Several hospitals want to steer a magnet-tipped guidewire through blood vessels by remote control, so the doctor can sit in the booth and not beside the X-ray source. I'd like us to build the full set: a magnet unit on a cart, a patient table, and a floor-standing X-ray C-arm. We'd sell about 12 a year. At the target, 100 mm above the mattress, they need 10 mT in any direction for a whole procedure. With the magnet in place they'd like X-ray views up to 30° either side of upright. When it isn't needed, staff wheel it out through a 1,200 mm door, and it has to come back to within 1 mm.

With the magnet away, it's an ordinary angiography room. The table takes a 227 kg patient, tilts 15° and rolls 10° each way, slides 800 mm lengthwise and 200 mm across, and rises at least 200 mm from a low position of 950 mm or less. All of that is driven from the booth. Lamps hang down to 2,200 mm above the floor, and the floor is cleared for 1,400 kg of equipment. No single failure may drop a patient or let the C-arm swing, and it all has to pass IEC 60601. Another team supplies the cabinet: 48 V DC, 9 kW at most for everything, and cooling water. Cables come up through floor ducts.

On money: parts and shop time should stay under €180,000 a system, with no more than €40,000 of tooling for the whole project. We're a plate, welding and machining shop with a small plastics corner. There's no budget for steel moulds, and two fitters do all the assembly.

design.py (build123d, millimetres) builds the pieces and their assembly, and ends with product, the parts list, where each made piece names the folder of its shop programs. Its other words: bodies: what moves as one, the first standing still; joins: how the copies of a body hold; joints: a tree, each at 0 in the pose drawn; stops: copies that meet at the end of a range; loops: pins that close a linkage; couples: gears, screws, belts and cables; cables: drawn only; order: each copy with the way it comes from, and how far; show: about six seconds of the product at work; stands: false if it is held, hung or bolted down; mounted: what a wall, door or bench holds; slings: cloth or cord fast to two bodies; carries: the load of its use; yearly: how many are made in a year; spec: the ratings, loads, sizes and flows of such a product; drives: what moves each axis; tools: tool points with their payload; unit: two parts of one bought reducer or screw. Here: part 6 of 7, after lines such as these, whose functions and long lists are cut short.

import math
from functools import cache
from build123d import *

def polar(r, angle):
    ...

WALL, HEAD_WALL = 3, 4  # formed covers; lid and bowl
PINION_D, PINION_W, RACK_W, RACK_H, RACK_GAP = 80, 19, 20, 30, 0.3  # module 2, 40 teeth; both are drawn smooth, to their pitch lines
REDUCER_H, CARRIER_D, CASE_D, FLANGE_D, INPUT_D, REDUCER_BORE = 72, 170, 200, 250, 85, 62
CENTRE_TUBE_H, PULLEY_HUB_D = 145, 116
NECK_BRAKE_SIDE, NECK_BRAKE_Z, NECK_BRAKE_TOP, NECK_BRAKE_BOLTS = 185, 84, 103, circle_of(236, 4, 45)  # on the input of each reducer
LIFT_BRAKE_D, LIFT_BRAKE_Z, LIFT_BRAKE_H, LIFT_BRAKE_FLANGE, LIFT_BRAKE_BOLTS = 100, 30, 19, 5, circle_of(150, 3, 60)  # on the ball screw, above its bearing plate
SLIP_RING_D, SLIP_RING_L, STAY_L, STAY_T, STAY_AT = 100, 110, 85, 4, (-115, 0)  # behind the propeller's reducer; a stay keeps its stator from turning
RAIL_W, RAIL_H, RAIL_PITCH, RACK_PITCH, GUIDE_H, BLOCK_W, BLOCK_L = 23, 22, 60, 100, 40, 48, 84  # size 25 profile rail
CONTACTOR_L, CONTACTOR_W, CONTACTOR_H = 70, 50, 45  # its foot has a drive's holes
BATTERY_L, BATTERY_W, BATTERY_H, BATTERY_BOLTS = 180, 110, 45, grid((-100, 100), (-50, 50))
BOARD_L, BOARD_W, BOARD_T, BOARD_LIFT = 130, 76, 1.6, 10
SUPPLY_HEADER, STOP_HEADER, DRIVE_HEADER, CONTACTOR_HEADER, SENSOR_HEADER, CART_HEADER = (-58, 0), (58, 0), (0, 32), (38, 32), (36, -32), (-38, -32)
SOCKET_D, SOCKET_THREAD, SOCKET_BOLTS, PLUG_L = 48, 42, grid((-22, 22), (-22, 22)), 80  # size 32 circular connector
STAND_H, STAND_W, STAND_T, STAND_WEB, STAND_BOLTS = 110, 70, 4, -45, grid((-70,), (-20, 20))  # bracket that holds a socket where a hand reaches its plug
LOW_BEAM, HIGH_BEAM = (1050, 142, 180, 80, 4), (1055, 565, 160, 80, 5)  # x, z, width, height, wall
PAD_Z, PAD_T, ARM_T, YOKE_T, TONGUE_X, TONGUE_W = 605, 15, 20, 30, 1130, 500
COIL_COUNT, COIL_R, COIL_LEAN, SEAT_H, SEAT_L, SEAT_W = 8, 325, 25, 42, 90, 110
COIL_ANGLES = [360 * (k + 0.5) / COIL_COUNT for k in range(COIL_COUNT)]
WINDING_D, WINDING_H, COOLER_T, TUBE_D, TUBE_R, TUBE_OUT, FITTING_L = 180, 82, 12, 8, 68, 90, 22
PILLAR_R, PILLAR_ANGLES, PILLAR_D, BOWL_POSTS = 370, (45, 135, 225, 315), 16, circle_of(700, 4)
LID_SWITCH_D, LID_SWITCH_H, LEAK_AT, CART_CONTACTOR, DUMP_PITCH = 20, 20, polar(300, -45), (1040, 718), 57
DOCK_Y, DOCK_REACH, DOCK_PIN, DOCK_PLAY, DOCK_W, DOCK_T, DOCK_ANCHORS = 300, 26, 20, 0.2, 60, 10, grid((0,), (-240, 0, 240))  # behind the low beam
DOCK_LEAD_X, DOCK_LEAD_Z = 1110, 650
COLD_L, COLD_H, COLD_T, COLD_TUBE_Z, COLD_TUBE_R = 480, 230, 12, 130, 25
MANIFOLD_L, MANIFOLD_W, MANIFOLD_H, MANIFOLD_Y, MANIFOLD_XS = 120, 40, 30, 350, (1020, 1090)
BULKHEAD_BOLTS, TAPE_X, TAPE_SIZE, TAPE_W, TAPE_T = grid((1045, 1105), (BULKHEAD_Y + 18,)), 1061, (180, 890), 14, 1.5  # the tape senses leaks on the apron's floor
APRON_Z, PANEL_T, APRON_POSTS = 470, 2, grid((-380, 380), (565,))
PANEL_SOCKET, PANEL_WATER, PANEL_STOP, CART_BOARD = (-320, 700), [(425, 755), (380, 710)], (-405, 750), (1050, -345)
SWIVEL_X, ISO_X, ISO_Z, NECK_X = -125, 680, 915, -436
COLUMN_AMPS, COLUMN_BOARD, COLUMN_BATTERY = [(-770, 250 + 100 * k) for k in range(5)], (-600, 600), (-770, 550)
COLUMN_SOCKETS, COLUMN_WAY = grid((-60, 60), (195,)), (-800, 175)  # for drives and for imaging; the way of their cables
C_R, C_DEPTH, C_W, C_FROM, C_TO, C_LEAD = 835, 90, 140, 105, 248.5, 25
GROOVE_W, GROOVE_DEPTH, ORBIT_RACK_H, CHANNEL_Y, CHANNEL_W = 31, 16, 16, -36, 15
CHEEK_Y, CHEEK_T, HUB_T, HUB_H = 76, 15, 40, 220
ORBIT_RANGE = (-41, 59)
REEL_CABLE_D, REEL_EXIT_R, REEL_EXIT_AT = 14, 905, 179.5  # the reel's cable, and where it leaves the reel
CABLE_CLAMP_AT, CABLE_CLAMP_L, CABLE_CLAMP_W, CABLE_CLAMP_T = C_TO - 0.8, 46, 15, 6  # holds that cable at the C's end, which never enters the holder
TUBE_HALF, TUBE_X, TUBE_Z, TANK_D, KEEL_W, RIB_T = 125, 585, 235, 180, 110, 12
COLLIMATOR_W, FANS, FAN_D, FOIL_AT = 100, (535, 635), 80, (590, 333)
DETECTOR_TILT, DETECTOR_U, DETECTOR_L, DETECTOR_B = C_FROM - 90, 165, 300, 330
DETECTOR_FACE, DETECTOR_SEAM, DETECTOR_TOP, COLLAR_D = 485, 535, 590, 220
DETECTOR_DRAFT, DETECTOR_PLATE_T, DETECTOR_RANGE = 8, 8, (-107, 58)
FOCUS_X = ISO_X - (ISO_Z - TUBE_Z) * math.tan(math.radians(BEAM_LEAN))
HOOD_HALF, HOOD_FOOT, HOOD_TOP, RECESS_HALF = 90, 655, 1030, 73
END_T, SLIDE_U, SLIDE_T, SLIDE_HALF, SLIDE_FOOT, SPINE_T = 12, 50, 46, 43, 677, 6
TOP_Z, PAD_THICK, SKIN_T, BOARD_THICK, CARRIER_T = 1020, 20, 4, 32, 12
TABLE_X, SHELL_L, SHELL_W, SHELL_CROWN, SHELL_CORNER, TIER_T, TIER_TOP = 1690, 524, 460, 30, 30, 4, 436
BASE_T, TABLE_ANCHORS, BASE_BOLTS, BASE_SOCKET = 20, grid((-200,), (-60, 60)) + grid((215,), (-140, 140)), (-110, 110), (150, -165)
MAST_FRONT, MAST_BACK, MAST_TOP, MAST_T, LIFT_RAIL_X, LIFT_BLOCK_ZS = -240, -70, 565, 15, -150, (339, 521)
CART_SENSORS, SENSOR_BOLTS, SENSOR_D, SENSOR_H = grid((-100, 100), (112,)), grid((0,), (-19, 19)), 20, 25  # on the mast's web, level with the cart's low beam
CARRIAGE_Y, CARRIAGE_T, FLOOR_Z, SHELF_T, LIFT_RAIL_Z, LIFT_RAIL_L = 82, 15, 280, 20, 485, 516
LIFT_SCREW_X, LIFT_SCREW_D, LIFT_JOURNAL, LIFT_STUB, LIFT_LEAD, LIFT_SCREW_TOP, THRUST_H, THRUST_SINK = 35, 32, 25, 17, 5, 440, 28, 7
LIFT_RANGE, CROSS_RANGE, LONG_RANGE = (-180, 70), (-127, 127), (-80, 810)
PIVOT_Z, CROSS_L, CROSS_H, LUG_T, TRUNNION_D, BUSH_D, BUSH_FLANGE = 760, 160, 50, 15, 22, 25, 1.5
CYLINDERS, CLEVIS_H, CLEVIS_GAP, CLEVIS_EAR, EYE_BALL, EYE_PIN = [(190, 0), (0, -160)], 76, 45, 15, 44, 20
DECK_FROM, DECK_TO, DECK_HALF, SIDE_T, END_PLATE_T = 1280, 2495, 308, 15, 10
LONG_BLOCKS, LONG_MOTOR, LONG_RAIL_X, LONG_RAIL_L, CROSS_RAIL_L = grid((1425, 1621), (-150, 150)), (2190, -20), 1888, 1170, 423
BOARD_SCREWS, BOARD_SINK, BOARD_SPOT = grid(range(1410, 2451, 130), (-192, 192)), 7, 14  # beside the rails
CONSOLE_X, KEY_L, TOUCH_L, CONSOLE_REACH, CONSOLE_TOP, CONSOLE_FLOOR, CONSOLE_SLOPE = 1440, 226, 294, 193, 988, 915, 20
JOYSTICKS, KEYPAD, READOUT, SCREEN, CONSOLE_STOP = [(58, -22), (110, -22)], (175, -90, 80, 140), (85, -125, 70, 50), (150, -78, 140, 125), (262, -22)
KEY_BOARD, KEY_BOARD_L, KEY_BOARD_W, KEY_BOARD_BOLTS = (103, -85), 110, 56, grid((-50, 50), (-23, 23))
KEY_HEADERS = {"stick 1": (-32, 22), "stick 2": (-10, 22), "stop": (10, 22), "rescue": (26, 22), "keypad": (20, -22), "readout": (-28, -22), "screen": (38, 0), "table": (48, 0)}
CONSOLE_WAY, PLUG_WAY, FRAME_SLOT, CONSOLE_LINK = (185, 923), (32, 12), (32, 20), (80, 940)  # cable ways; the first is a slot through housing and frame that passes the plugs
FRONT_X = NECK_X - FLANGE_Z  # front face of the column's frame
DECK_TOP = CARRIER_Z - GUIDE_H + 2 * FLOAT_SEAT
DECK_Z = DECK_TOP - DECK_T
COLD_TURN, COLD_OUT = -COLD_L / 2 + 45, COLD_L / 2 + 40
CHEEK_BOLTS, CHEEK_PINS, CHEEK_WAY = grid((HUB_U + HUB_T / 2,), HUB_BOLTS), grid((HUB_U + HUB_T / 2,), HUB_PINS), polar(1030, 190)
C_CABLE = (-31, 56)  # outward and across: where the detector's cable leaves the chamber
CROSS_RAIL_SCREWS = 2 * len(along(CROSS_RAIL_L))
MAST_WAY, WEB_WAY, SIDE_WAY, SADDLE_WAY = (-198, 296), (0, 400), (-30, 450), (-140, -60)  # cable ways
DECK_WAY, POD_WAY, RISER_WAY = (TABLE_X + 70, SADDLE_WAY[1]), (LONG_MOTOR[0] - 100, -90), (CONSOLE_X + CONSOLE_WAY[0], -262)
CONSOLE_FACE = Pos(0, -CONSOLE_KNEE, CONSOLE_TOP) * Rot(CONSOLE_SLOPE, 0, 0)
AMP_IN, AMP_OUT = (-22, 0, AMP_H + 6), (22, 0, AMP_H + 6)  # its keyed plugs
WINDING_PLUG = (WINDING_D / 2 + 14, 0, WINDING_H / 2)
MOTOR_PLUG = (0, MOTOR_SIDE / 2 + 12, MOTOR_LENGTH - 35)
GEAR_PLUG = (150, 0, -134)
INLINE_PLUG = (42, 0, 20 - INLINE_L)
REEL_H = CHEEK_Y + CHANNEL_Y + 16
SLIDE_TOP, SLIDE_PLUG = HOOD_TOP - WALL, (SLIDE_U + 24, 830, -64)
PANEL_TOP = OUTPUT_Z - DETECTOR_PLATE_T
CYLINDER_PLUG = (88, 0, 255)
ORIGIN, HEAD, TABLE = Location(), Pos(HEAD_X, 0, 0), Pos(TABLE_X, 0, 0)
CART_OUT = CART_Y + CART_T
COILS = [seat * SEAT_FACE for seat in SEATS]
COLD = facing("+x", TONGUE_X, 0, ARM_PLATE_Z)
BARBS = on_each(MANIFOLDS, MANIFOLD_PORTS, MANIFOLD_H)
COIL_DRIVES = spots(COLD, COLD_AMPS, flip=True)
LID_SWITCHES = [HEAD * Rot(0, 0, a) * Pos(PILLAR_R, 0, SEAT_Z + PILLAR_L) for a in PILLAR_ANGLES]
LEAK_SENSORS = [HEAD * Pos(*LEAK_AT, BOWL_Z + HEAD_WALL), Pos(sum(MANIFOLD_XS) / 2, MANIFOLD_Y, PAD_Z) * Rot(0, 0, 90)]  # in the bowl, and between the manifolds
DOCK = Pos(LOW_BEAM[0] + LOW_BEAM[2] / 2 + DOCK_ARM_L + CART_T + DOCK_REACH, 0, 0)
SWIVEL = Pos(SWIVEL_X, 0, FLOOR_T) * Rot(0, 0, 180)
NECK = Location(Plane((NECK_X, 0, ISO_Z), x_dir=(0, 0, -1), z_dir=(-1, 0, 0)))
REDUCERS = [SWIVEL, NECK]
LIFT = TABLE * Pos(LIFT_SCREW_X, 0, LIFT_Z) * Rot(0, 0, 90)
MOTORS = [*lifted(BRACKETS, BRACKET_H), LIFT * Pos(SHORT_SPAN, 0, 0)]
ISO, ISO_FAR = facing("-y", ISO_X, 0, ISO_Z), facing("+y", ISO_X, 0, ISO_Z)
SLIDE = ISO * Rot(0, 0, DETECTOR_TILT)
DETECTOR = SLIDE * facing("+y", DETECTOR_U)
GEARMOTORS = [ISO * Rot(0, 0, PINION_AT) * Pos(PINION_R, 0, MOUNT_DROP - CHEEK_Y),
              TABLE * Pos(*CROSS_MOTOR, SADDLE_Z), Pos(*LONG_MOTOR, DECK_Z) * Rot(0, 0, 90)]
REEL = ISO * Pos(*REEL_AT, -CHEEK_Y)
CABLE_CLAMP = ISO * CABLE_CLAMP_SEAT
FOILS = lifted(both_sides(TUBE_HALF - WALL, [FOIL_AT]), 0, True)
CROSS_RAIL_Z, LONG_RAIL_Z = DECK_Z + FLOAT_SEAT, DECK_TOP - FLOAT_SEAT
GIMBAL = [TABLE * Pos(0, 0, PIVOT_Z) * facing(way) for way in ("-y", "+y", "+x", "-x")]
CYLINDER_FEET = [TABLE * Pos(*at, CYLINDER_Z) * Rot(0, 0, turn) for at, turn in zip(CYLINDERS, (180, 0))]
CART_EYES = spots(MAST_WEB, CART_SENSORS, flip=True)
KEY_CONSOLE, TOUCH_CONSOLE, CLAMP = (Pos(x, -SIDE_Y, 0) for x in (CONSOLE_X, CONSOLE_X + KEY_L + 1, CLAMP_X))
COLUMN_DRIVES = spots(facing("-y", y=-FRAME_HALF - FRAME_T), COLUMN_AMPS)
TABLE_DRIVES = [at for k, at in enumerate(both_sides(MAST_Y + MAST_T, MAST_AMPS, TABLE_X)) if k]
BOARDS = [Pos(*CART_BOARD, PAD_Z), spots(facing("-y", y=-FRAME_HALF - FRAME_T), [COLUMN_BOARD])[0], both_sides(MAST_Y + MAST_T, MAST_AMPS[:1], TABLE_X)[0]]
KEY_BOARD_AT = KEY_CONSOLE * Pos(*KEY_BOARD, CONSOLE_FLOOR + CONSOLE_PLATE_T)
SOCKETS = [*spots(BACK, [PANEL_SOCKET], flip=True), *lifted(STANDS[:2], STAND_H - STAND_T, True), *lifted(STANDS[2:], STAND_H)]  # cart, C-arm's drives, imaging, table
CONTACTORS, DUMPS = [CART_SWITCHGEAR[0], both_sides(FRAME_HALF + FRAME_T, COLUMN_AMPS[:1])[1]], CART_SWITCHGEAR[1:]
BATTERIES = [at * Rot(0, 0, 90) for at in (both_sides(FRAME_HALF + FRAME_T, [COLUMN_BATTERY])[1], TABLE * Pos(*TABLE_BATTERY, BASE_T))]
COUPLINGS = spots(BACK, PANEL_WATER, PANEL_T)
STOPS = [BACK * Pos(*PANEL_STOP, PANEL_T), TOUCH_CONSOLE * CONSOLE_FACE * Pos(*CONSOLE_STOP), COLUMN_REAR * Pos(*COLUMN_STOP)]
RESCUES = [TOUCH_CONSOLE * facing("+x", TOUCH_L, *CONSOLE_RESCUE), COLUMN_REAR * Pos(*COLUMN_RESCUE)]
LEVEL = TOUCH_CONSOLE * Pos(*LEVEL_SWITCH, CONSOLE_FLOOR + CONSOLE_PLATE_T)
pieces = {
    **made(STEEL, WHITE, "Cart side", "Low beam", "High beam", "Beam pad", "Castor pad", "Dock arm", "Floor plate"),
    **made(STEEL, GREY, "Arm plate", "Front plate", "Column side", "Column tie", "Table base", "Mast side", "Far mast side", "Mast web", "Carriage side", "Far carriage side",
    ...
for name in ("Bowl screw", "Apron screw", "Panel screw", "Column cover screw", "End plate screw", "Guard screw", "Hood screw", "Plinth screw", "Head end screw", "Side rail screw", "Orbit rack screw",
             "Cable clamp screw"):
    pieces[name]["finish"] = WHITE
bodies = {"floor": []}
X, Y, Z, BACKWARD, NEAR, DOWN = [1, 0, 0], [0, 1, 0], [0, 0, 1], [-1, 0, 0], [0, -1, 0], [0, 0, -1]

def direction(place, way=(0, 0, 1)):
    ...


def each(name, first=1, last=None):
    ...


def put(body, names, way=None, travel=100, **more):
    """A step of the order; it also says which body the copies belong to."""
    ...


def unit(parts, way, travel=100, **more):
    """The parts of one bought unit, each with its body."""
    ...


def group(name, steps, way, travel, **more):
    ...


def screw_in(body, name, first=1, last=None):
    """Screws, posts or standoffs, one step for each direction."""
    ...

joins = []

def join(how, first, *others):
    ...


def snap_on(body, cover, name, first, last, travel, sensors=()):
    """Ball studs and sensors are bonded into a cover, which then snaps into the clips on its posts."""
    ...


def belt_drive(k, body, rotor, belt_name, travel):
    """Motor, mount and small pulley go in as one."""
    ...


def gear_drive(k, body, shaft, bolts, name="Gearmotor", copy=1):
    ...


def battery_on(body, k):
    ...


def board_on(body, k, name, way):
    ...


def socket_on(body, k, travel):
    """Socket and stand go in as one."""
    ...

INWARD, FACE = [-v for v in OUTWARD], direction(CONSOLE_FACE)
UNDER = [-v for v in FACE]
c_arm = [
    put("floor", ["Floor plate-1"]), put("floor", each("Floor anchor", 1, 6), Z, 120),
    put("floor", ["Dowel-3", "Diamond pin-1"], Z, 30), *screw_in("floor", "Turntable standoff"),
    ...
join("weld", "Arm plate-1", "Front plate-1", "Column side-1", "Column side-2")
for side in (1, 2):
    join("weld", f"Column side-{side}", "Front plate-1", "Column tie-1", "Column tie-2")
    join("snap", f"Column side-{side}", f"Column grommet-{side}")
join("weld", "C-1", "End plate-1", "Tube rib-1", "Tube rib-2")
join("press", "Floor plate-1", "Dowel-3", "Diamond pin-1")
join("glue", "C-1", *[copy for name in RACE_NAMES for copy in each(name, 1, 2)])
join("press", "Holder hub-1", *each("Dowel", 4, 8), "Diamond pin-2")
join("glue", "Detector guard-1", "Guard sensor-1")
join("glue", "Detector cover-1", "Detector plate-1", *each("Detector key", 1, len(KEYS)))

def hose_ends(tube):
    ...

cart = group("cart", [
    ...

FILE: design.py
    *group("cold plate", [put("floor", ["Cold plate-1"]), put("floor", ["Cold plate tube-1"], X, 20), *hose_ends("Cold plate tube-1"),
                          put("floor", each("Coil drive", 1, COIL_COUNT), BACKWARD, 40), *screw_in("floor", "Drive screw", 1, 16)], X, 100),
    *screw_in("floor", "Cold plate screw"),
    *group("back panel", [put("floor", ["Back panel-1"]), put("floor", ["Supply socket-1"], BACKWARD, 30), *screw_in("floor", "Inlet screw"), put("floor", each("Inlet nut", 1, 4), BACKWARD, 10),
                          put("floor", ["Water coupling-1", "Water coupling-2", "Stop button-1"], X, 40), put("floor", each("Panel nut", 1, 3), BACKWARD, 40),
                          *hose_ends("Water coupling-1"), *hose_ends("Water coupling-2")], X, 60),
    *screw_in("floor", "Panel screw"), *screw_in("floor", "Grip standoff"),
    *group("bowl", [put("floor", ["Bowl-1"]), put("floor", ["Leak sensor-1"], Z, 200)], None, 0, path=[[0, 0, -20], [-10, 0, 0], [0, 0, -180], [-900, 0, 0]]), *screw_in("floor", "Bowl screw"),
    *snap_on("floor", "Near side cover-1", "Side post", 1, 4, 100), *snap_on("floor", "Far side cover-1", "Side post", 5, 8, 100),
    put("floor", ["Grip-1"], NEAR, 40), put("floor", ["Grip-2"], Y, 40), *screw_in("floor", "Grip screw"),
    *snap_on("floor", "Lid-1", "Lid switch", 1, 4, 150), put("floor", ["Window-1"], Z, 20)], X, 900)
dock = [put("floor", ["Dock plate-1"], Z, 20), put("floor", each("Dock anchor", 1, 3), Z, 90),
        *[unit([("floor", f"Dock bolt case-{k}"), ("floor", f"Dock bolt-{k}")], Z, 40) for k in (1, 2)], *screw_in("floor", "Dock bolt screw")]
for side in (1, 2):
    join("weld", f"Cart side-{side}", "Low beam-1", "High beam-1", f"Castor pad-{side}", f"Castor pad-{side + 2}")
    join("weld", f"Dock arm-{side}", "Low beam-1", f"Castor pad-{side + 4}")
join("weld", "High beam-1", "Beam pad-1")
join("glue", "Bowl-1", "Leak sensor-1")
join("glue", "High beam-1", "Leak sensor-2")
join("glue", "Apron-1", "Leak tape-1")
join("snap", "Low beam-1", *each("Beam grommet", 1, 2))
join("snap", "Cart side-1", *each("Side grommet", 1, 2))
join("press", "Beam pad-1", *each("Dowel", 1, 2))
join("glue", "Cold plate-1", "Cold plate tube-1")
join("glue", "Lid-1", "Window-1")


def cylinder(k, name):
    steps = [unit([(f"{name} cylinder", f"Cylinder case-{k}"), (f"{name} rod", f"Cylinder rod-{k}"), ("carriage", f"Eye ball-{k}"), ("saddle", f"Eye ball-{k + 2}")], X, 300)]
    for body, n in (("carriage", k), ("saddle", k + 2)):
        join("snap", f"Clevis pin-{n}", f"Circlip-{n}")
        steps += [put(body, each("Clevis pin", n), NEAR, 85), put(body, each("Circlip", n), Y, 8)]
    return steps


def pod_side(name, k, way):
    nuts = [f"Clinch nut-{k}", f"Clinch nut-{k + 2}"]
    join("press", name, *nuts)
    join("weld", name, "Pod wrap-1", "Pod front-1")
    return group(name, [put("frame", [name]), put("frame", nuts, DOWN, 10)], way, 100)


table = [
    *group("mast", [
        put("floor", ["Table base-1"]), put("floor", ["Mast side-1"], Z), *screw_in("floor", "Foot screw", 1, 5), put("floor", ["Mast web-1"], Y), *screw_in("floor", "Web screw", 1, 6),
        put("floor", each("Lift spacer", 1, 8), Z, 30),
        *group("lift bearing", [put("floor", ["Bearing plate-1"]), unit([("floor", "Thrust outer ring-1"), ("lift screw", "Thrust inner ring-1")], Z), *screw_in("floor", "Thrust screw"), *screw_in("floor", "Brake standoff"),
                                *group("lift screw", [unit([("lift screw", "Ball screw-1"), ("carriage", "Ball nut-1")], None), unit([("floor", "Lift brake stator-1"), ("lift screw", "Lift brake disc-1")], DOWN)], Z, 100),
                                *screw_in("floor", "Lift brake screw"), put("lift screw", ["Screw pulley-1"], DOWN, 50), put("lift screw", ["Lock nut-1"], DOWN, 10)], Z, 100),
        put("floor", each("Lift plate washer", 1, 4), Z, 10), *screw_in("floor", "Lift plate screw", 1, 4), *belt_drive(3, "floor", "lift rotor", "Short belt-1", 100), *battery_on("floor", 2), *socket_on("floor", 3, 40),
        *group("carriage", [put("carriage", ["Carriage floor-1"]), put("carriage", ["Nut plate-1"], Z), put("carriage", ["Carriage side-1"], NEAR), put("carriage", ["Carriage web-1"], Y, 200),
                            put("carriage", ["Far carriage side-1"], Y), put("carriage", ["Wide grommet-1"], X, 25), put("carriage", ["Lift rail-1"], NEAR), put("carriage", ["Lift rail-2"], Y), *screw_in("carriage", "Lift rail screw"),
                            put("floor", ["Guide block-1", "Guide block-3"], DOWN, 180), put("floor", ["Guide block-2", "Guide block-4"], Z, 280), put("carriage", each("Buffer", 1, 2), NEAR, 20),
                            put("carriage", each("Clevis", 1, 2), Z, 500), *screw_in("carriage", "Clevis screw", 1, 8)], Z, 400),
        *screw_in("floor", "Guide screw", 1, 8),
        # The far side takes its place from the guides: it is screwed to its blocks first, then to the web over the peeled shim, and last to the base, whose holes let it float.
        put("floor", ["Web shim-1"], Y, 20), put("floor", ["Far mast side-1"], path=[[0, 4, 0], [0, 0, 3], [0, 100, 0]]),
        *screw_in("floor", "Guide screw", 9, 16), *screw_in("floor", "Web screw", 7, 12), *screw_in("floor", "Foot screw", 6, 10), *screw_in("carriage", "Nut screw")], Z, 100),
    put("floor", ["Grommet-1"], NEAR, 25), put("floor", ["Grommet-2"], Y, 25), put("floor", each("Floor anchor", 7, 10), Z, 600), put("floor", each("Cart sensor", 1, 2), BACKWARD, 30), *screw_in("floor", "Sensor screw"),
    put("floor", each("Servo drive", 6, 7), NEAR, 50), put("floor", each("Servo drive", 8, 10), Y, 50), *screw_in("floor", "Drive screw", 27, 36), *board_on("floor", 3, "Interlock board-3", NEAR),
    *group("gimbal", [put("cross", ["Gimbal cross-1"]), *[put("cross", each("Bush", k + 1), direction(at), 30) for k, at in enumerate(GIMBAL)],
                      *[put("cross", each("Shim ring", k + 1), direction(at), 10) for k, at in enumerate(GIMBAL)],
                      put("saddle", ["Saddle lug-1"], X), put("saddle", ["Saddle lug-2"], BACKWARD), put("saddle", ["Saddle-1"], Z), *screw_in("saddle", "Lug screw"),
                      put("saddle", ["Trunnion-3"], X, 50), put("saddle", ["Trunnion-4"], BACKWARD, 50), *screw_in("saddle", "Trunnion screw", 7, 12),
                      put("saddle", [*each("Guide block", 9, 12), "Deck grommet-4"], Z, 40), *screw_in("saddle", "Saddle guide screw"), put("saddle", ["Clevis-3"], DOWN), *screw_in("saddle", "Clevis screw", 9, 12),
                      *gear_drive(2, "saddle", "cross pinion", ("Saddle motor screw", 1, 4), "Inline gearmotor")], Z, 200),
    put("carriage", ["Trunnion-1"], NEAR, 50), put("carriage", ["Trunnion-2"], Y, 50), *screw_in("carriage", "Trunnion screw", 1, 6),
    put("saddle", ["Clevis-4"], NEAR, 150), *screw_in("saddle", "Clevis screw", 13, 16), *cylinder(1, "tilt"), *cylinder(2, "roll"),
    *group("cladding", [put("floor", ["Plinth-1"]), *[put("floor", [name], Z, 120) for name in ("Lower tier-1", "Upper tier-1", "Top band-1")]], Z, 900),
    put("floor", each("Plinth sleeve", 1, 2), X, 10), put("floor", each("Plinth sleeve", 3, 4), BACKWARD, 10), *screw_in("floor", "Plinth screw"), put("floor", ["Bellows-1"], Z, 470),
    put("saddle", each("Saddle wing", 1, 2), Z, 50), *screw_in("saddle", "Wing screw"), put("frame", each("Cross rail", 1, 2), NEAR, 320),
    *group("frame", [put("frame", ["Deck-1"]), put("frame", ["Foot end-1"], X), put("frame", ["Frame side-1"], NEAR), put("frame", ["Frame side-2"], Y),
                     put("frame", ["Safety edge-1"], Z, 30), put("frame", each("Deck grommet", 1, 3), Z, 30), put("frame", each("Long rail", 1, 2), Z, 30), *screw_in("frame", "Long rail screw"),
                     *gear_drive(3, "frame", "long pinion", ("Deck motor screw", 1, 4), copy=2), put("frame", ["Pinion guard-1"], Z, 50), *screw_in("frame", "Pinion guard screw"),
                     put("frame", ["Cross rack-1"], DOWN), *screw_in("frame", "Deck screw", CROSS_RAIL_SCREWS + 1), put("frame", each("Buffer", 3, 4), DOWN, 20),
                     *screw_in("frame", "Belly standoff"), put("frame", ["Belly plate-1"], DOWN), *screw_in("frame", "Belly screw"),
                     *group("pod", [put("frame", ["Pod wrap-1"]), put("frame", ["Pod front-1"], BACKWARD), put("frame", each("Pod rib", 1, 6), BACKWARD),
                                    put("frame", each("Pod gusset", 1, 2), Z), put("frame", ["Pod niche-1"], BACKWARD),
                                    *pod_side("Near pod side-1", 1, NEAR), *pod_side("Far pod side-1", 2, Y)], DOWN, 320),
                     *screw_in("frame", "Pod screw"),
                     put("frame", each("Rail spacer", 1, 4), NEAR, 20), put("frame", each("Rail spacer", 5, 8), Y, 20), put("frame", ["Side rail-1"], NEAR, 20), put("frame", ["Side rail-2"], Y, 20),
                     *screw_in("frame", "Side rail screw")], Z, 320),
    *screw_in("frame", "Deck screw", 1, CROSS_RAIL_SCREWS),
    put("top", each("Guide block", 7, 8), BACKWARD, 400), put("top", each("Guide block", 5, 6), BACKWARD, 200), put("frame", each("Buffer", 5, 6), Z, 20),
    put("frame", ["Head end-1"], BACKWARD, 30), *screw_in("frame", "Head end screw"), *screw_in("frame", "Head standoff"), put("frame", ["Head cover-1"], Z, 30), *screw_in("frame", "Head cover screw"),
    *group("carrier", [put("top", ["Top carrier-1"]), put("top", ["Long rack-1"], DOWN), *screw_in("top", "Long rack screw")], Z, 80), *screw_in("top", "Top guide screw"),
    *group("board", [put("top", ["Lower skin-1"]), *[put("top", [name], Z, 50) for name in ("Table board-1", "Board core-1", "Upper skin-1")]], Z, 80),
    put("top", each("Table board washer", 1, len(BOARD_SCREWS)), Z, 20),
    *screw_in("top", "Table board screw"), put("top", ["Mattress-1"], Z, 50),
    put("frame", ["Rail clamp-1"], X, 1200), put("frame", ["Clamp knob-1"], NEAR, 30),
    *group("key console", [put("frame", ["Key housing-1"]), put("frame", ["Insert-1"], DOWN, 15), put("frame", ["Joystick-1", "Joystick-2", "Keypad-1", "Readout-1"], FACE, 40), put("frame", each("Panel nut", 5, 6), None, path=[[24 * v for v in UNDER], [0, 0, -60]]),
                           *screw_in("frame", "Console set screw", 1, 1)], X, 1100),
    *group("touch console", [put("frame", ["Touch housing-1"]), put("frame", ["Insert-2"], DOWN, 15), put("frame", ["Stop button-2", "Touch screen-1"], FACE, 40), put("frame", ["Panel nut-4"], None, path=[[26 * v for v in UNDER], [0, 0, -60]]),
                             put("frame", ["Rescue switch-1"], X, 40), put("frame", ["Panel nut-8"], None, path=[[-30, 0, 0], [0, 0, -60]]), *screw_in("frame", "Console set screw", 2, 2)], X, 900),
    # With the cross float run out past the near wing, the consoles' set screws are tightened; the consoles are plugged in on the rail, and then closed.
    *group("key plate", [put("frame", ["Key plate-1"]), *board_on("frame", 4, "Console board-1", Z)], DOWN, 40),
    *group("touch plate", [put("frame", ["Touch plate-1"]), put("frame", ["Level switch-1"], Z, 20)], DOWN, 30), *screw_in("frame", "Console plate screw")]
for side, mast, carriage in ((1, "Mast side-1", "Carriage side-1"), (2, "Far mast side-1", "Far carriage side-1")):
    join("weld", carriage, "Carriage floor-1", "Carriage web-1")
    join("weld", f"Frame side-{side}", "Deck-1", "Foot end-1")
    join("weld", f"Pod gusset-{side}", "Pod front-1", "Pod wrap-1", "Pod niche-1")
    join("snap", mast, f"Grommet-{side}")
join("weld", "Carriage floor-1", "Nut plate-1")
join("glue", "Foot end-1", "Safety edge-1")
join("snap", "Carriage web-1", "Wide grommet-1")
join("snap", "Deck-1", *each("Deck grommet", 1, 3))
join("snap", "Saddle-1", "Deck grommet-4")
join("weld", "Pod front-1", "Pod wrap-1", *each("Pod rib", 1, 6))
join("weld", "Deck-1", "Foot end-1")
join("press", "Gimbal cross-1", *each("Bush", 1, 4))
# Each ring is bent round the one below and solvent-bonded to it. The sleeve that they make stands clear of base and saddle, and slides up off the drives once the plinth's screws are out.
for lower, upper in (("Plinth-1", "Lower tier-1"), ("Lower tier-1", "Upper tier-1"), ("Upper tier-1", "Top band-1")):
    join("glue", lower, upper)
join("glue", "Top band-1", "Bellows-1")
for skin in ("Lower skin-1", "Upper skin-1"):
    join("glue", skin, "Table board-1", "Board core-1")
join("glue", "Upper skin-1", "Mattress-1")
join("glue", "Key housing-1", "Keypad-1", "Readout-1")
join("glue", "Touch housing-1", "Touch screen-1")
join("glue", "Touch plate-1", "Level switch-1")
join("press", "Key housing-1", "Insert-1")
join("press", "Touch housing-1", "Insert-2")


def joint(name, kind, on, moves, place, span=None, axis=Z):
    return {"name": name, "type": kind, "on": on, "moves": moves, "at": [round(v, 3) for v in place.position], "axis": direction(place, axis), **({"range": list(span)} if span else {})}


PIVOT = TABLE * Pos(0, 0, PIVOT_Z)
# Each range is that of the axis alone. In other poses the units meet sooner; the controller works that out from the absolute encoders and the dock bolts' switches,
# and stops them short: it keeps the docked cart clear, draws the detector in before the propeller passes 140 degrees, and centres the cross float for a steep foot-down tilt.
# The target stays on the magnet's axis, about 200 above the isocentre. The beam must pass the head's bore, so with the cart docked a view leans 20 degrees at most;
# and 5 degrees of swivel centre it across the table. These limits are not listed
joints = [
    joint("swivel", "hinge", "floor", "column", SWIVEL * Pos(0, 0, REDUCER_H / 2), (-90, 90)),
    {**joint("propeller", "hinge", "column", "holder", NECK * Pos(0, 0, REDUCER_H / 2), (-158, 158)), "after": {"detector lift": DETECTOR_RANGE[0]}},
    joint("orbit", "hinge", "holder", "arc", ISO, ORBIT_RANGE),
    joint("detector lift", "slide", "arc", "detector slide", SLIDE * Pos(SLIDE_U + 20, C_R), DETECTOR_RANGE, Y),
    joint("detector turn", "hinge", "detector slide", "detector", DETECTOR * Pos(0, 0, 616), (-90, 90)),
    joint("lift", "slide", "floor", "carriage", TABLE * Pos(LIFT_RAIL_X, 0, LIFT_RAIL_Z), LIFT_RANGE),
    joint("tilt", "hinge", "carriage", "cross", PIVOT, (-20, 20), Y),
    joint("roll", "hinge", "cross", "saddle", PIVOT, (-15, 15), X),
    joint("cross float", "slide", "saddle", "frame", TABLE * Pos(0, 0, DECK_Z - RAIL_H), CROSS_RANGE, Y),
    joint("long float", "slide", "frame", "top", Pos(LONG_RAIL_X, 0, LONG_RAIL_Z + RAIL_H), LONG_RANGE, X),
    *[joint(name, "hinge", "column", name, at * Pos(0, 0, REDUCER_H / 2)) for name, at in zip(("swivel input", "propeller input"), REDUCERS)],
    *[joint(name, "hinge", on, name, at) for name, on, at in zip(("swivel rotor", "propeller rotor", "lift rotor"), ("column", "column", "floor"), MOTORS)],
    *[joint(name, "hinge", on, name, at) for name, on, at in zip(("orbit pinion", "cross pinion", "long pinion"), ("holder", "saddle", "frame"), GEARMOTORS)],
    joint("lift screw", "hinge", "floor", "lift screw", LIFT * Pos(0, 0, THRUST_H / 2)),
    *[joint(f"{name} cylinder", "ball", "carriage", f"{name} cylinder", at, (-10, 10)) for name, at in zip(("tilt", "roll"), CYLINDER_FEET)],
    *[joint(f"{name} rod", "slide", f"{name} cylinder", f"{name} rod", at * Pos(0, 0, 200), (-67, 68)) for name, at in zip(("tilt", "roll"), CYLINDER_FEET)]]
PER_MM = 360 / (math.pi * PINION_D)


# ======== Cables and hoses
def point(place, x=0, y=0, z=0):
    return (place * Pos(x, y, z)).position

def cable(d, *way, finish="black rubber"):
    """Straight runs with round corners; a body's name holds for the points that follow it."""
    carriers, points = [], []
    for item in way:
        if isinstance(item, str):
            body = item
        else:
            carriers.append(body)
            points.append(Vector(item))
    through = [(carriers[0], points[0], (points[1] - points[0]).normalized())]
    for body, a, b, c in zip(carriers[1:], points, points[1:], points[2:]):
        u, v = (b - a).normalized(), (c - b).normalized()
        half = math.radians(u.get_angle(v)) / 2
        reach = 3.2 * d * math.tan(half)
        through += [(body, b, (u + v).normalized())] if half < 0.2 else [(body, b - u * reach, u), (body, b + v * reach, v)]
    through.append((carriers[-1], points[-1], (points[-1] - points[-2]).normalized()))
    return {"d": d, "finish": finish, "through": [[body, [round(n, 1) for n in at], [round(n, 3) + 0.0 for n in heading]] for body, at, heading in through]}


def ring(place, radius, start, end, z, step=15):
    count = max(1, math.ceil(abs(end - start) / step))
    return [point(place, *polar(radius, start + (end - start) * k / count), z) for k in range(count + 1)]


def plug(drive, socket, along, out):
    """The point where a cable leaves the face of a drive's plug, and one further out."""
    x, y, z = socket
    return [point(drive, x, y + along, z), point(drive, x, y + along, z + out)]


def edge_plug(drive, socket, side, out=30, across=0):
    """The same for an angled plug, whose cable lies along the plate."""
    x, y, z = socket
    return [point(drive, x + across, y + side * 24, z - 0.5), point(drive, x + across, y + side * (24 + out), z - 0.5)]


def coil_feed(drive, number, along, z):
    angle = COIL_ANGLES[number - 1] - 360 * (number > COIL_COUNT // 2)
    side, (x, _, height), coil_at = math.copysign(1, angle), WINDING_PLUG, COILS[number - 1]
    between = ring(HEAD, 436, 35 * side, angle - 22 * side, z) if abs(angle) > 45 else []
    return cable(11, "floor", *plug(COIL_DRIVES[drive], AMP_OUT, along, 36 + 12 * (abs(angle) > 90)), *between,
                 point(coil_at, x - 6, -54 * side, height), point(coil_at, x - 6, -18 * side, height), finish="orange plastic")


def hose(*way):
    return cable(11, "floor", *way, finish="#3a78c2 plastic")


def spout(number, side, out=76):
    height = WINDING_H + COOLER_T - TUBE_D / 2
    return [point(COILS[number - 1], TUBE_OUT + more, side * TUBE_R, height) for more in (FITTING_L, out)]


def barb(number, rise):
    return [point(BARBS[number - 1], z=22 + rise), point(BARBS[number - 1], z=22)]


def cold_spout(side, out):
    return [point(COLD, COLD_OUT + more, COLD_TUBE_Z + side * COLD_TUBE_R, COLD_T - TUBE_D / 2) for more in (FITTING_L, out)]


def on_board(k, header, out=38, pin=0):
    return [point(BOARDS[k], header[0] + pin, header[1], BOARD_LIFT + BOARD_T + more) for more in (0, out)]


def on_contactor(k, along, across, out=40):
    return [point(CONTACTORS[k], along, across, CONTACTOR_H + more) for more in (0, out)]


def contactor_coil(k, out=30):
    return [point(CONTACTORS[k], -CONTACTOR_L / 2 - more, 0, 30) for more in (out, 0)]


def sensor_lead(*way, d=4):
    return cable(d, *way, finish="grey plastic")


def lid_lead(k, side):
    return [point(LID_SWITCHES[k], LID_SWITCH_D / 2 + more, 3 * side, 13) for more in (-0.4, 90)]


def off_the_tape(side, z):
    """Down behind the high beam."""
    return [(TAPE_X + (TAPE_SIZE[0] - TAPE_W) / 2, side * 415, level) for level in (z, APRON_Z + PANEL_T + TAPE_T)]


def dock_lead(side):
    """Through the low beam, and up behind the near side cover."""
    x, y, behind = DOCK_LEAD_X + 2.5 * side, DOCK_Y * side, -CART_OUT - 16
    return sensor_lead("floor", (DOCK.position.X - 16, y, 70), (x, y, 70), (x, y, LOW_BEAM[1]), (x, behind, LOW_BEAM[1]), (x, behind, DOCK_LEAD_Z), (x, -420, DOCK_LEAD_Z),
                       *on_board(0, SENSOR_HEADER, 33, 4 + 2 * side)[::-1])


cart_cables = [
    *[coil_feed(*feed) for feed in ((5, 1, 16, 0), (7, 2, 16, 735), (6, 3, 2, 712), (4, 4, 16, 692), (3, 8, 16, 0), (1, 7, 16, 735), (0, 6, 2, 712), (2, 5, 16, 692))],
    *[cable(7, "floor", *[point(at, WINDING_PLUG[0] + more, 0, WINDING_PLUG[2] + rise * (WINDING_H + COOLER_T)) for more, rise in ((0, 0), (26, 0), (26, 1), (0, 1))], finish="orange plastic") for at in COILS],
    *[cable(12, "floor", *plug(COIL_DRIVES[k], AMP_IN, -16, 42), *plug(COIL_DRIVES[k + 2], AMP_IN, -3, 42)[::-1]) for k in range(COIL_COUNT - 2)],
    *[cable(12, "floor", point(SOCKETS[0], 7 * side, 0, 22), point(SOCKETS[0], 7 * side, 0, 115 + 12 * side), *on_contactor(0, -18, -12 * side)[:1]) for side in (-1, 1)],
    *[cable(12, "floor", *on_contactor(0, 22, 12 - 24 * k), *plug(COIL_DRIVES[k], AMP_IN, 12, 44)[::-1]) for k in (0, 1)],
    cable(5, "floor", point(SOCKETS[0], 0, 12, 22), point(SOCKETS[0], 0, 12, 120), *on_board(0, SUPPLY_HEADER)[::-1]),
    cable(5, "floor", *on_board(0, CONTACTOR_HEADER), *contactor_coil(0)),
    *[sensor_lead("floor", *lid_lead(k, 1), *ring(HEAD, 480, a + 15, a + 75, 886), *lid_lead(k + 1, -1)[::-1]) for k, a in enumerate(PILLAR_ANGLES[:3])],
    sensor_lead("floor", *lid_lead(3, 1), (1080, -374, 850), *on_board(0, SENSOR_HEADER, pin=-2)[::-1]),
    sensor_lead("floor", point(LEAK_SENSORS[0], 20, 0, 5), (950, -225, 613), (985, -275, 613), (990, -320, 670), *on_board(0, SENSOR_HEADER, pin=-6)[::-1]),
    sensor_lead("floor", point(LEAK_SENSORS[1], 20, 0, 5), point(LEAK_SENSORS[1], 80, 0, 5), *off_the_tape(1, PAD_Z + 5)),
    sensor_lead("floor", *on_board(0, SENSOR_HEADER, 22, -10), *off_the_tape(-1, PAD_Z + 34)),
    *[cable(12, "floor", point(CONTACTORS[0], 22, side * CONTACTOR_W / 2, 20), point(dump, 22, -side * CONTACTOR_W / 2, 20)) for side, dump in zip((-1, 1), DUMPS)],
    dock_lead(-1), dock_lead(1),
    cable(5, "floor", point(STOPS[0], z=-28), point(STOPS[0], z=-55), *on_board(0, STOP_HEADER)[::-1]),
    cable(5, "floor", *on_board(0, DRIVE_HEADER), *plug(COIL_DRIVES[0], AMP_IN, 21, 30)[::-1]),
    hose(point(COUPLINGS[0], z=-30), (MANIFOLD_XS[0] + 20, *PANEL_WATER[0]), *barb(3, 35)),
    hose(point(COUPLINGS[1], z=-30), *barb(6, 53)),
    hose(*cold_spout(-1, 72), *barb(1, 68)),
    hose(*cold_spout(1, 80), *barb(5, 72)),
    hose(*spout(1, 1), (1010, 300, 850), *barb(2, 180)),
    *[hose(*spout(k, -1), *spout((k - 2) % COIL_COUNT + 1, 1)[::-1]) for k in (1, *range(3, COIL_COUNT + 1))],
    hose(*spout(2, -1), (980, 365, 855), (1090, 320, 855), *barb(4, 100)[1:])]


def from_duct(k, d):
    """The site cable hangs free for a metre in the floor duct, where it takes the swivel's twist; it rises through the centre tube to its plug."""
    side, (y, z) = 2 * k - 3, COLUMN_SOCKETS[k - 1]
    return cable(d, "floor", (SWIVEL_X + 15, 9 * side, 0), "column", (SWIVEL_X + 15, 9 * side, 181), (-380, 30 * side, 181), (FRONT_X, 48 * side, 170), (-540, y, 175), (-610, y, z), point(SOCKETS[k], z=-PLUG_L))


def from_socket(k, side):
    return [point(SOCKETS[k], z=22), point(SOCKETS[k], z=72), (COLUMN_AMPS[0][0] + AMP_IN[0], 168 * side, COLUMN_WAY[1])]


def to_slip_ring(x, side=-1):
    """Through the column's upper window."""
    return [(x, 168 * side, ISO_Z), (x, SLIP_RING_D / 2 * side, ISO_Z)]


def through_neck(y, z):
    """From the slip ring's rotor through the centre tube, which turns with it."""
    return ["holder", (NECK_X - CENTRE_TUBE_H + 12, y, ISO_Z + z), (NECK_X + HUB_T, y, ISO_Z + z)]


def up_column(k, x):
    drive = COLUMN_DRIVES[k]
    return [point(drive, AMP_OUT[0] + 10, 0, AMP_OUT[2] - 0.5), (x, -168, COLUMN_AMPS[k][1]), (x, -168, 730)]


def into_reel(y, z):
    return [point(REEL, z, 0, REEL_H + 20 - y), point(REEL, z, 0, REEL_H)]


def motor_plug(k, side, out):
    x, y, z = MOTOR_PLUG
    return [point(MOTORS[k], x + side * (14 + more), y - 6, z) for more in (out, 0)]


def gear_plug(k, side, out):
    x, y, z = GEAR_PLUG
    return [point(GEARMOTORS[k], x, y + side * (12 + more), z + 4.5) for more in (out, 0)]


def up_the_c(k):
    """From the junction box through the near chamber and the end plate, with a loop in the hood for the slide's stroke."""
    dr, dz = polar(3.6, 120 * k)
    r, z = C_R + C_CABLE[0] + dr, C_CABLE[1] + dz
    return ["arc", (TUBE_X - 135, -25 - dz, 135 - dr), (TUBE_X - 155, -25 - dz, 135 - dr), *ring(ISO, r, C_TO, C_TO - 9, 25 + dz),
            *ring(ISO, r, C_TO - 19, C_FROM, z, 10), point(SLIDE, 76 + dr, r, z), point(SLIDE, 76 + dr, 915 - dr, z + 8),
            "detector slide", point(SLIDE, 128 - dr, 915 - dr, z + 8), point(SLIDE, 128 - dr, 820, z + 8)]


CHANNEL_R = C_R + C_DEPTH / 2 - CHANNEL_W / 2
CABLE_LANDS_AT = REEL_EXIT_AT + math.degrees(math.acos(CHANNEL_R / REEL_EXIT_R))  # the reel keeps its cable taut, so it meets the channel on a tangent
CABLE_LAID_TO = CABLE_CLAMP_AT + ORBIT_RANGE[0] - 1  # so far it lies in the channel at every angle of the orbit


def reel_cable():
    """The C winds it into the channel like a drum. Only the clamp holds it there; a slack tail runs on to the source's junction box."""
    lead = cable(REEL_CABLE_D, "holder", point(ISO, *polar(REEL_EXIT_R, REEL_EXIT_AT), CHANNEL_Y), *ring(ISO, CHANNEL_R, CABLE_LANDS_AT, CABLE_LAID_TO, CHANNEL_Y, 3))
    tail = cable(REEL_CABLE_D, "arc", *[point(CABLE_CLAMP, 0, -ahead, -CHANNEL_W / 2) for ahead in (0, 42)], (424, -CHANNEL_Y, 135), (TUBE_X - 135, -CHANNEL_Y, 135))
    return {**lead, "through": lead["through"] + tail["through"]}


c_arm_cables = [
    from_duct(1, 16), from_duct(2, 14),
    cable(12, "column", *from_socket(1, -1), edge_plug(COLUMN_DRIVES[0], AMP_IN, -1)[0]),
    *[cable(12, "column", edge_plug(COLUMN_DRIVES[k], AMP_IN, 1)[0], edge_plug(COLUMN_DRIVES[k + 1], AMP_IN, -1)[0]) for k in range(4)],
    cable(12, "column", *from_socket(2, 1), point(CONTACTORS[1], -AMP_IN[0], -CONTACTOR_W / 2, 33)),
    cable(12, "column", *[point(CONTACTORS[1], AMP_IN[0], CONTACTOR_W / 2 + up, 33) for up in (0, 100)], (-660, 168, 470), *to_slip_ring(-660, 1)),
    cable(9, "column", point(BATTERIES[0], BATTERY_L / 2, 30, 25), (-800, 160, 790), (-725, 160, 790), (-725, -168, 790), (-799, -168, 790), edge_plug(COLUMN_DRIVES[4], AMP_IN, 1, across=-7)[0]),
    cable(5, "column", *on_board(1, CONTACTOR_HEADER), (-620, -184, 345), (-620, 165, 345), *contactor_coil(1)),
    sensor_lead("column", *on_board(1, SENSOR_HEADER, 40), (-585, -186, 760), *to_slip_ring(-605), d=5),
    cable(5, "column", *edge_plug(COLUMN_DRIVES[4], AMP_IN, 1, 40, 6), (-730, -184, 714), *on_board(1, SUPPLY_HEADER)[::-1]),
    cable(5, "column", *on_board(1, DRIVE_HEADER), (-720, -184, 724), *edge_plug(COLUMN_DRIVES[4], AMP_IN, 1, 50)[::-1]),
    cable(5, "column", point(STOPS[2], z=-28), point(STOPS[2], z=-70), (-640, -90, 960), (-620, -95, 820), (-605, -178, 785), *on_board(1, STOP_HEADER)[::-1]),
    cable(5, "column", point(RESCUES[1], z=-28), point(RESCUES[1], z=-70), (-650, -104, 950), (-632, -104, 820), (-617, -178, 780), *on_board(1, STOP_HEADER, pin=-6)[::-1]),
    cable(9, "column", *up_column(0, -690)[:2], (-655, -150, 275), *motor_plug(0, 1, 45)),
    cable(9, "column", *up_column(1, -665)[:2], (-660, -95, 360), *motor_plug(1, 1, 75)),
    sensor_lead("column", *edge_plug(COLUMN_DRIVES[1], AMP_OUT, 1, 22), (-668, -168, 405), (-668, -168, 770), (-620, -130, 775), (-580, -72, 775),
                *[point(NECK, NECK_BRAKE_SIDE / 2 + more, -72, NECK_BRAKE_Z + 9) for more in (45, 0)], d=5),
    sensor_lead("column", *edge_plug(COLUMN_DRIVES[0], AMP_OUT, 1, 22), (-640, -168, 300), (-522, -95, 280), (-522, -65, 113),
                *[point(SWIVEL, NECK_BRAKE_SIDE / 2 + more, 65, NECK_BRAKE_Z + 9) for more in (45, 0)], d=5),
    *[cable(d, "column", *up_column(k, x), *to_slip_ring(x + 30)) for k, d, x in ((2, 9, -682), (3, 7, -694), (4, 7, -706))],
    cable(9, *through_neck(-8, -14), point(ISO, *polar(1040, 184), 10), point(ISO, *CHEEK_WAY, 10), point(ISO, *CHEEK_WAY, -165), *gear_plug(0, -1, 30)),
    *[cable(d, *through_neck(y, z), *into_reel(y, out)) for d, y, z, out in ((7, -7, 1, 10), (7, -8, 13, -10), (12, -20, 0, 30))],
    reel_cable(),
    *[sensor_lead("arc", point(at, z=1.5), (FOCUS_X, math.copysign(85, at.position.Y), FOIL_AT[1]), (FOCUS_X, math.copysign(COLLIMATOR_W / 2, at.position.Y), FOIL_AT[1]), d=3) for at in FOILS],
    cable(6, *up_the_c(0), point(SLIDE, 128, 760, 64), point(SLIDE, 134, 760, -70), point(SLIDE, 134, 810, -70), point(SLIDE, SLIDE_PLUG[0] + 20, 810, -70)),
    *[cable(6, *up_the_c(k), point(DETECTOR, x, y, HOOD_FOOT + 50), point(DETECTOR, x, y, HOOD_FOOT)) for k, x, y in ((1, -6, 6), (2, 3, -3))],
    cable(6, "detector", point(DETECTOR, z=610), point(DETECTOR, z=PANEL_TOP)),
    sensor_lead("detector", *[point(DETECTOR, DETECTOR_L / 2 - inward, 0, DETECTOR_FACE + up) for inward, up in ((14, WALL + 12), (3, 43), (19, 43))], d=3)]


def table_point(x, y, z):
    return point(TABLE, x, y, z)


def past_the_carriage(y, high, low, x=0):
    """Off the back of the table's socket, and down along the near cladding."""
    return [point(SOCKETS[3], x, y, 22), table_point(BASE_SOCKET[0] + x, BASE_SOCKET[1] + y, high), table_point(70, -212, high), table_point(-75, -212, low)]


def over_the_loop(start, side, lane):
    """Through the mast's side, over an upright loop that rolls with the lift, and into the carriage."""
    x, z, y = MAST_WAY[0] - 10 + 10 * lane, MAST_WAY[1], side * (8 + 11 * lane)
    return ["floor", *start, table_point(x, side * 190, z), table_point(x, side * 100, z), table_point(x, side * 100, 530), "carriage", table_point(x, y, 530), table_point(x, y, WEB_WAY[1]), table_point(-125, y, WEB_WAY[1])]


def from_drive(k, sideways):
    """Off the angled plug of a table drive, and up beside the others."""
    drive, side = TABLE_DRIVES[k], (-1, 1)[k > 1]
    foot = point(drive, AMP_OUT[0], 24, AMP_OUT[2] - 0.5)
    return [foot, foot + (0, side * sideways, 32)]


def to_deck(lane, z):
    """A bow under the saddle gives the slack for tilt and roll, and one under the deck that for the cross float."""
    x, y = SADDLE_WAY[0], SADDLE_WAY[1] + 5 - 10 * lane
    return [table_point(-100 + 10 * lane, y, 460), table_point(-70 + 10 * lane, y, 600), "saddle", table_point(x, y, 740), table_point(x, y, z), table_point(x + 50, y - 20, z),
            "frame", table_point(x + 110, y - 60, z)]


def eye_lead(k, side):
    return point(CART_EYES[k], z=14) + (0, side * SENSOR_D / 2, 0)


def in_console(x, y, z):
    return point(KEY_CONSOLE, x, y, z)


def console_lead(header, *way):
    (x, y), top = KEY_HEADERS[header], BOARD_LIFT + BOARD_T
    return cable(3, "frame", point(KEY_BOARD_AT, x, y, top), point(KEY_BOARD_AT, x, y, top + 12), *way, finish="grey plastic")


def under_face(console, x, y, depth, out=11):
    return [point(console * CONSOLE_FACE, x, y, -depth - more) for more in (out, 0)]


LINK = [in_console(KEY_L + way, -CONSOLE_LINK[0], CONSOLE_LINK[1]) for way in (-30, 40)]
table_cables = [
    cable(16, "floor", point(SOCKETS[3], z=-STAND_H - BASE_T), point(SOCKETS[3], z=-PLUG_L)),
    cable(12, "floor", *past_the_carriage(-7, 200, 120), table_point(-135, -204, 106), edge_plug(TABLE_DRIVES[0], AMP_IN, -1)[0]),
    cable(12, "floor", *past_the_carriage(7, 214, 33), table_point(-249, -192, 33), table_point(-249, 184, 33), table_point(-165, 184, 33), edge_plug(TABLE_DRIVES[2], AMP_IN, -1)[0]),
    *[cable(12, "floor", edge_plug(TABLE_DRIVES[k], AMP_IN, 1)[0], edge_plug(TABLE_DRIVES[k + 1], AMP_IN, -1)[0]) for k in (0, 2, 3)],
    cable(5, "floor", *past_the_carriage(0, 176, 52, -12), *on_board(2, SUPPLY_HEADER)[::-1]),
    cable(9, "floor", point(SOCKETS[3], 11, 0, 22), point(SOCKETS[3], 11, 0, 70), table_point(225, -150, 200), table_point(225, -150, 50), point(BATTERIES[1], -BATTERY_L / 2, -35, 30)),
    sensor_lead("floor", eye_lead(1, -1), eye_lead(0, 1)),
    sensor_lead("floor", eye_lead(0, -1), eye_lead(0, -1) + (0, -70, 0), table_point(-225, -186, 46), *on_board(2, CART_HEADER, 28)[::-1]),
    sensor_lead("floor", *plug(TABLE_DRIVES[2], AMP_OUT, -12, 18), table_point(-55, 198, 58), table_point(-55, 100, 58),
                *[point(LIFT, 0, LIFT_BRAKE_D / 2 + 35 + more, LIFT_BRAKE_Z + LIFT_BRAKE_FLANGE / 2) for more in (30, 0)], d=5),
    cable(5, "floor", *on_board(2, DRIVE_HEADER, 42), *plug(TABLE_DRIVES[0], AMP_IN, 0, 20)[::-1]),
    cable(9, "floor", *from_drive(2, 16), table_point(-105, 200, 172), *motor_plug(2, 1, 40)),
    cable(9, *over_the_loop(from_drive(0, 14), -1, 1)[:-1], table_point(-90, -19, WEB_WAY[1]), table_point(-60, -30, 665), table_point(88, -60, 665), *[point(CYLINDER_FEET[1], *CYLINDER_PLUG[:2], CYLINDER_PLUG[2] + up) for up in (55, 0)]),
    cable(9, *over_the_loop(from_drive(1, 4)[:1], -1, 0)[:-1], table_point(-75, -8, WEB_WAY[1]), table_point(-40, 0, 655), *[point(CYLINDER_FEET[0], *CYLINDER_PLUG[:2], CYLINDER_PLUG[2] + up) for up in (45, 0)]),
    cable(9, *over_the_loop(from_drive(3, 14), 1, 1)[:-1], table_point(-90, 19, WEB_WAY[1]), table_point(-80, 55, 500), table_point(-40, 50, 600),
          "saddle", *[point(GEARMOTORS[1], INLINE_PLUG[0] + out, side, INLINE_PLUG[2]) for out, side in ((45, 12), (0, 0))]),
    cable(9, *over_the_loop(from_drive(4, 4)[:1], 1, 0), *to_deck(0, DECK_Z - 16), (DECK_WAY[0] - 20, DECK_WAY[1], DECK_Z - 16), (DECK_WAY[0] + 20, DECK_WAY[1], DECK_TOP + 16),
          (POD_WAY[0] - 150, POD_WAY[1], DECK_TOP + 8), (POD_WAY[0] + 8, POD_WAY[1] - 4, DECK_TOP + 16), (POD_WAY[0] + 8, POD_WAY[1] - 4, 717),
          *[point(GEARMOTORS[2], GEAR_PLUG[0], 0, GEAR_PLUG[2] - down) for down in (41, 0)]),
    sensor_lead("frame", (DECK_TO, POD_WAY[1], DECK_TOP + 2.5), (POD_WAY[0] + 8, POD_WAY[1] + 8, DECK_TOP + 6), (POD_WAY[0] + 8, POD_WAY[1] + 8, 790), *gear_plug(2, 1, 30)),
    cable(7, *over_the_loop([*on_board(2, STOP_HEADER), table_point(-85, -203, 270)], -1, 2), *to_deck(1, DECK_Z - 12), (DECK_WAY[0] - 30, -105, DECK_Z - 12), (DECK_WAY[0] - 30, -195, DECK_Z - 12),
          (RISER_WAY[0], -195, DECK_Z - 12), (RISER_WAY[0], RISER_WAY[1] + 12, DECK_Z - 12), (RISER_WAY[0], RISER_WAY[1] - 10, CONSOLE_WAY[1]), in_console(CONSOLE_WAY[0], KEY_BOARD[1], CONSOLE_WAY[1]),
          point(KEY_BOARD_AT, KEY_BOARD_L / 2 - 2, 0, BOARD_LIFT + BOARD_T + 3)),
    *[console_lead(f"stick {k}", *under_face(KEY_CONSOLE, *stick, 24, 12)) for k, stick in enumerate(JOYSTICKS, 1)],
    console_lead("keypad", *under_face(KEY_CONSOLE, *KEYPAD[:2], 1)), console_lead("readout", *under_face(KEY_CONSOLE, *READOUT[:2], 1)),
    console_lead("stop", *[at + (0, 2, 0) for at in LINK], *under_face(TOUCH_CONSOLE, *CONSOLE_STOP, 28)),
    console_lead("rescue", *[at + (0, 0, 3.5) for at in LINK], *[point(RESCUES[0], z=-28 - more) for more in (25, 0)]),
    *[cable(2, "frame", *[point(RESCUES[0], -4, side, -28 - more) for more in (0, 12)], *[point(LEVEL, 15 + more, 0, 5 + side) for more in (15, 0)], finish="grey plastic") for side in (-2, 2)],
    console_lead("screen", *[at - (0, 2, 0) for at in LINK], *under_face(TOUCH_CONSOLE, *SCREEN[:2], 1, 20))]
cables = cart_cables + c_arm_cables + table_cables

product = {
    "name": "Remote electromagnetic intervention system",
    "yearly": 12,

    "pieces": pieces, "bodies": bodies, "joins": joins, "joints": joints,
    "loops": [{"type": "ball", "between": [f"{name} rod", "saddle"], "at": [TABLE_X + x, y, PIVOT_Z], "axis": Y} for name, (x, y) in zip(("tilt", "roll"), CYLINDERS)],
    "couples": [
        *[{"follows": f"{name} input", "drive": name, "ratio": ratio, "between": [f"Reducer input-{k}", f"Reducer carrier-{k}"], "unit": True}
          for k, name, ratio in ((1, "swivel", 119), (2, "propeller", -119))],
        *[{"follows": f"{name} rotor", "drive": f"{name} input", "between": [f"Motor pulley-{k}", f"Reducer pulley-{k}"], "belt": f"Long belt-{k}"} for k, name in ((1, "swivel"), (2, "propeller"))],
        {"follows": "orbit pinion", "drive": "orbit", "ratio": -22, "between": ["Pinion-1", "Orbit rack-1"], "unit": True},
        {"follows": "lift screw", "drive": "lift", "ratio": -360 / LIFT_LEAD, "between": ["Ball screw-1", "Ball nut-1"], "unit": True},
        {"follows": "lift rotor", "drive": "lift screw", "between": ["Motor pulley-3", "Screw pulley-1"], "belt": "Short belt-1"},
        {"follows": "cross pinion", "drive": "cross float", "ratio": -PER_MM, "between": ["Pinion-2", "Cross rack-1"], "unit": True},
        {"follows": "long pinion", "drive": "long float", "ratio": -PER_MM, "between": ["Pinion-3", "Long rack-1"], "unit": True}],
    "stops": [{"joint": name, "at": at, "between": [buffer, f"Guide block-{guide}"]} for name, at, buffer, guide in (
        ("lift", LIFT_RANGE[0], "Buffer-2", 2), ("lift", LIFT_RANGE[1], "Buffer-1", 1), ("cross float", CROSS_RANGE[0], "Buffer-4", 10), ("cross float", CROSS_RANGE[1], "Buffer-3", 9),
        ("long float", LONG_RANGE[0], "Buffer-5", 6), ("long float", LONG_RANGE[1], "Buffer-6", 8))],
    "drives": [{"joint": name, "by": by, "rated": rated, "peak": peak, "speed": speed, "brake": True} for name, by, rated, peak, speed in (
        ("swivel", ["Motor stator-1", "Motor rotor-1"], 640, 1900, 20), ("propeller", ["Motor stator-2", "Motor rotor-2"], 640, 1900, 25),
        ("orbit", ["Gearmotor case-1", "Gearmotor shaft-1"], 1240, 2000, 16), ("detector lift", ["Slide carriage-1", "Slide profile-1"], 340, 900, 100),
        ("detector turn", ["Turner case-1", "Turner output-1"], 11, 28, 60), ("lift", ["Motor stator-3", "Motor rotor-3"], 7600, 15000, 40),
        ("tilt", ["Cylinder case-1", "Cylinder rod-1"], 3800, 5700, 4), ("roll", ["Cylinder case-2", "Cylinder rod-2"], 3200, 4800, 4),
        ("cross float", ["Inline gearmotor case-1", "Inline gearmotor shaft-1"], 1400, 2300, 150), ("long float", ["Gearmotor case-2", "Gearmotor shaft-2"], 1400, 2300, 150))],
    "tools": [{"on": "Mattress-1", "at": [850, 0, TOP_Z], "payload_kg": 227},
              {"on": "Detector guard-1", "at": list((DETECTOR * Pos(0, 0, DETECTOR_FACE)).position), "payload_kg": 1}],  # the C-arm carries only a sterile drape
    "slings": [["Bellows-1", "floor", "saddle"]],
    "carries": [{"on": ["Mattress-1"], "newtons": 2230}],
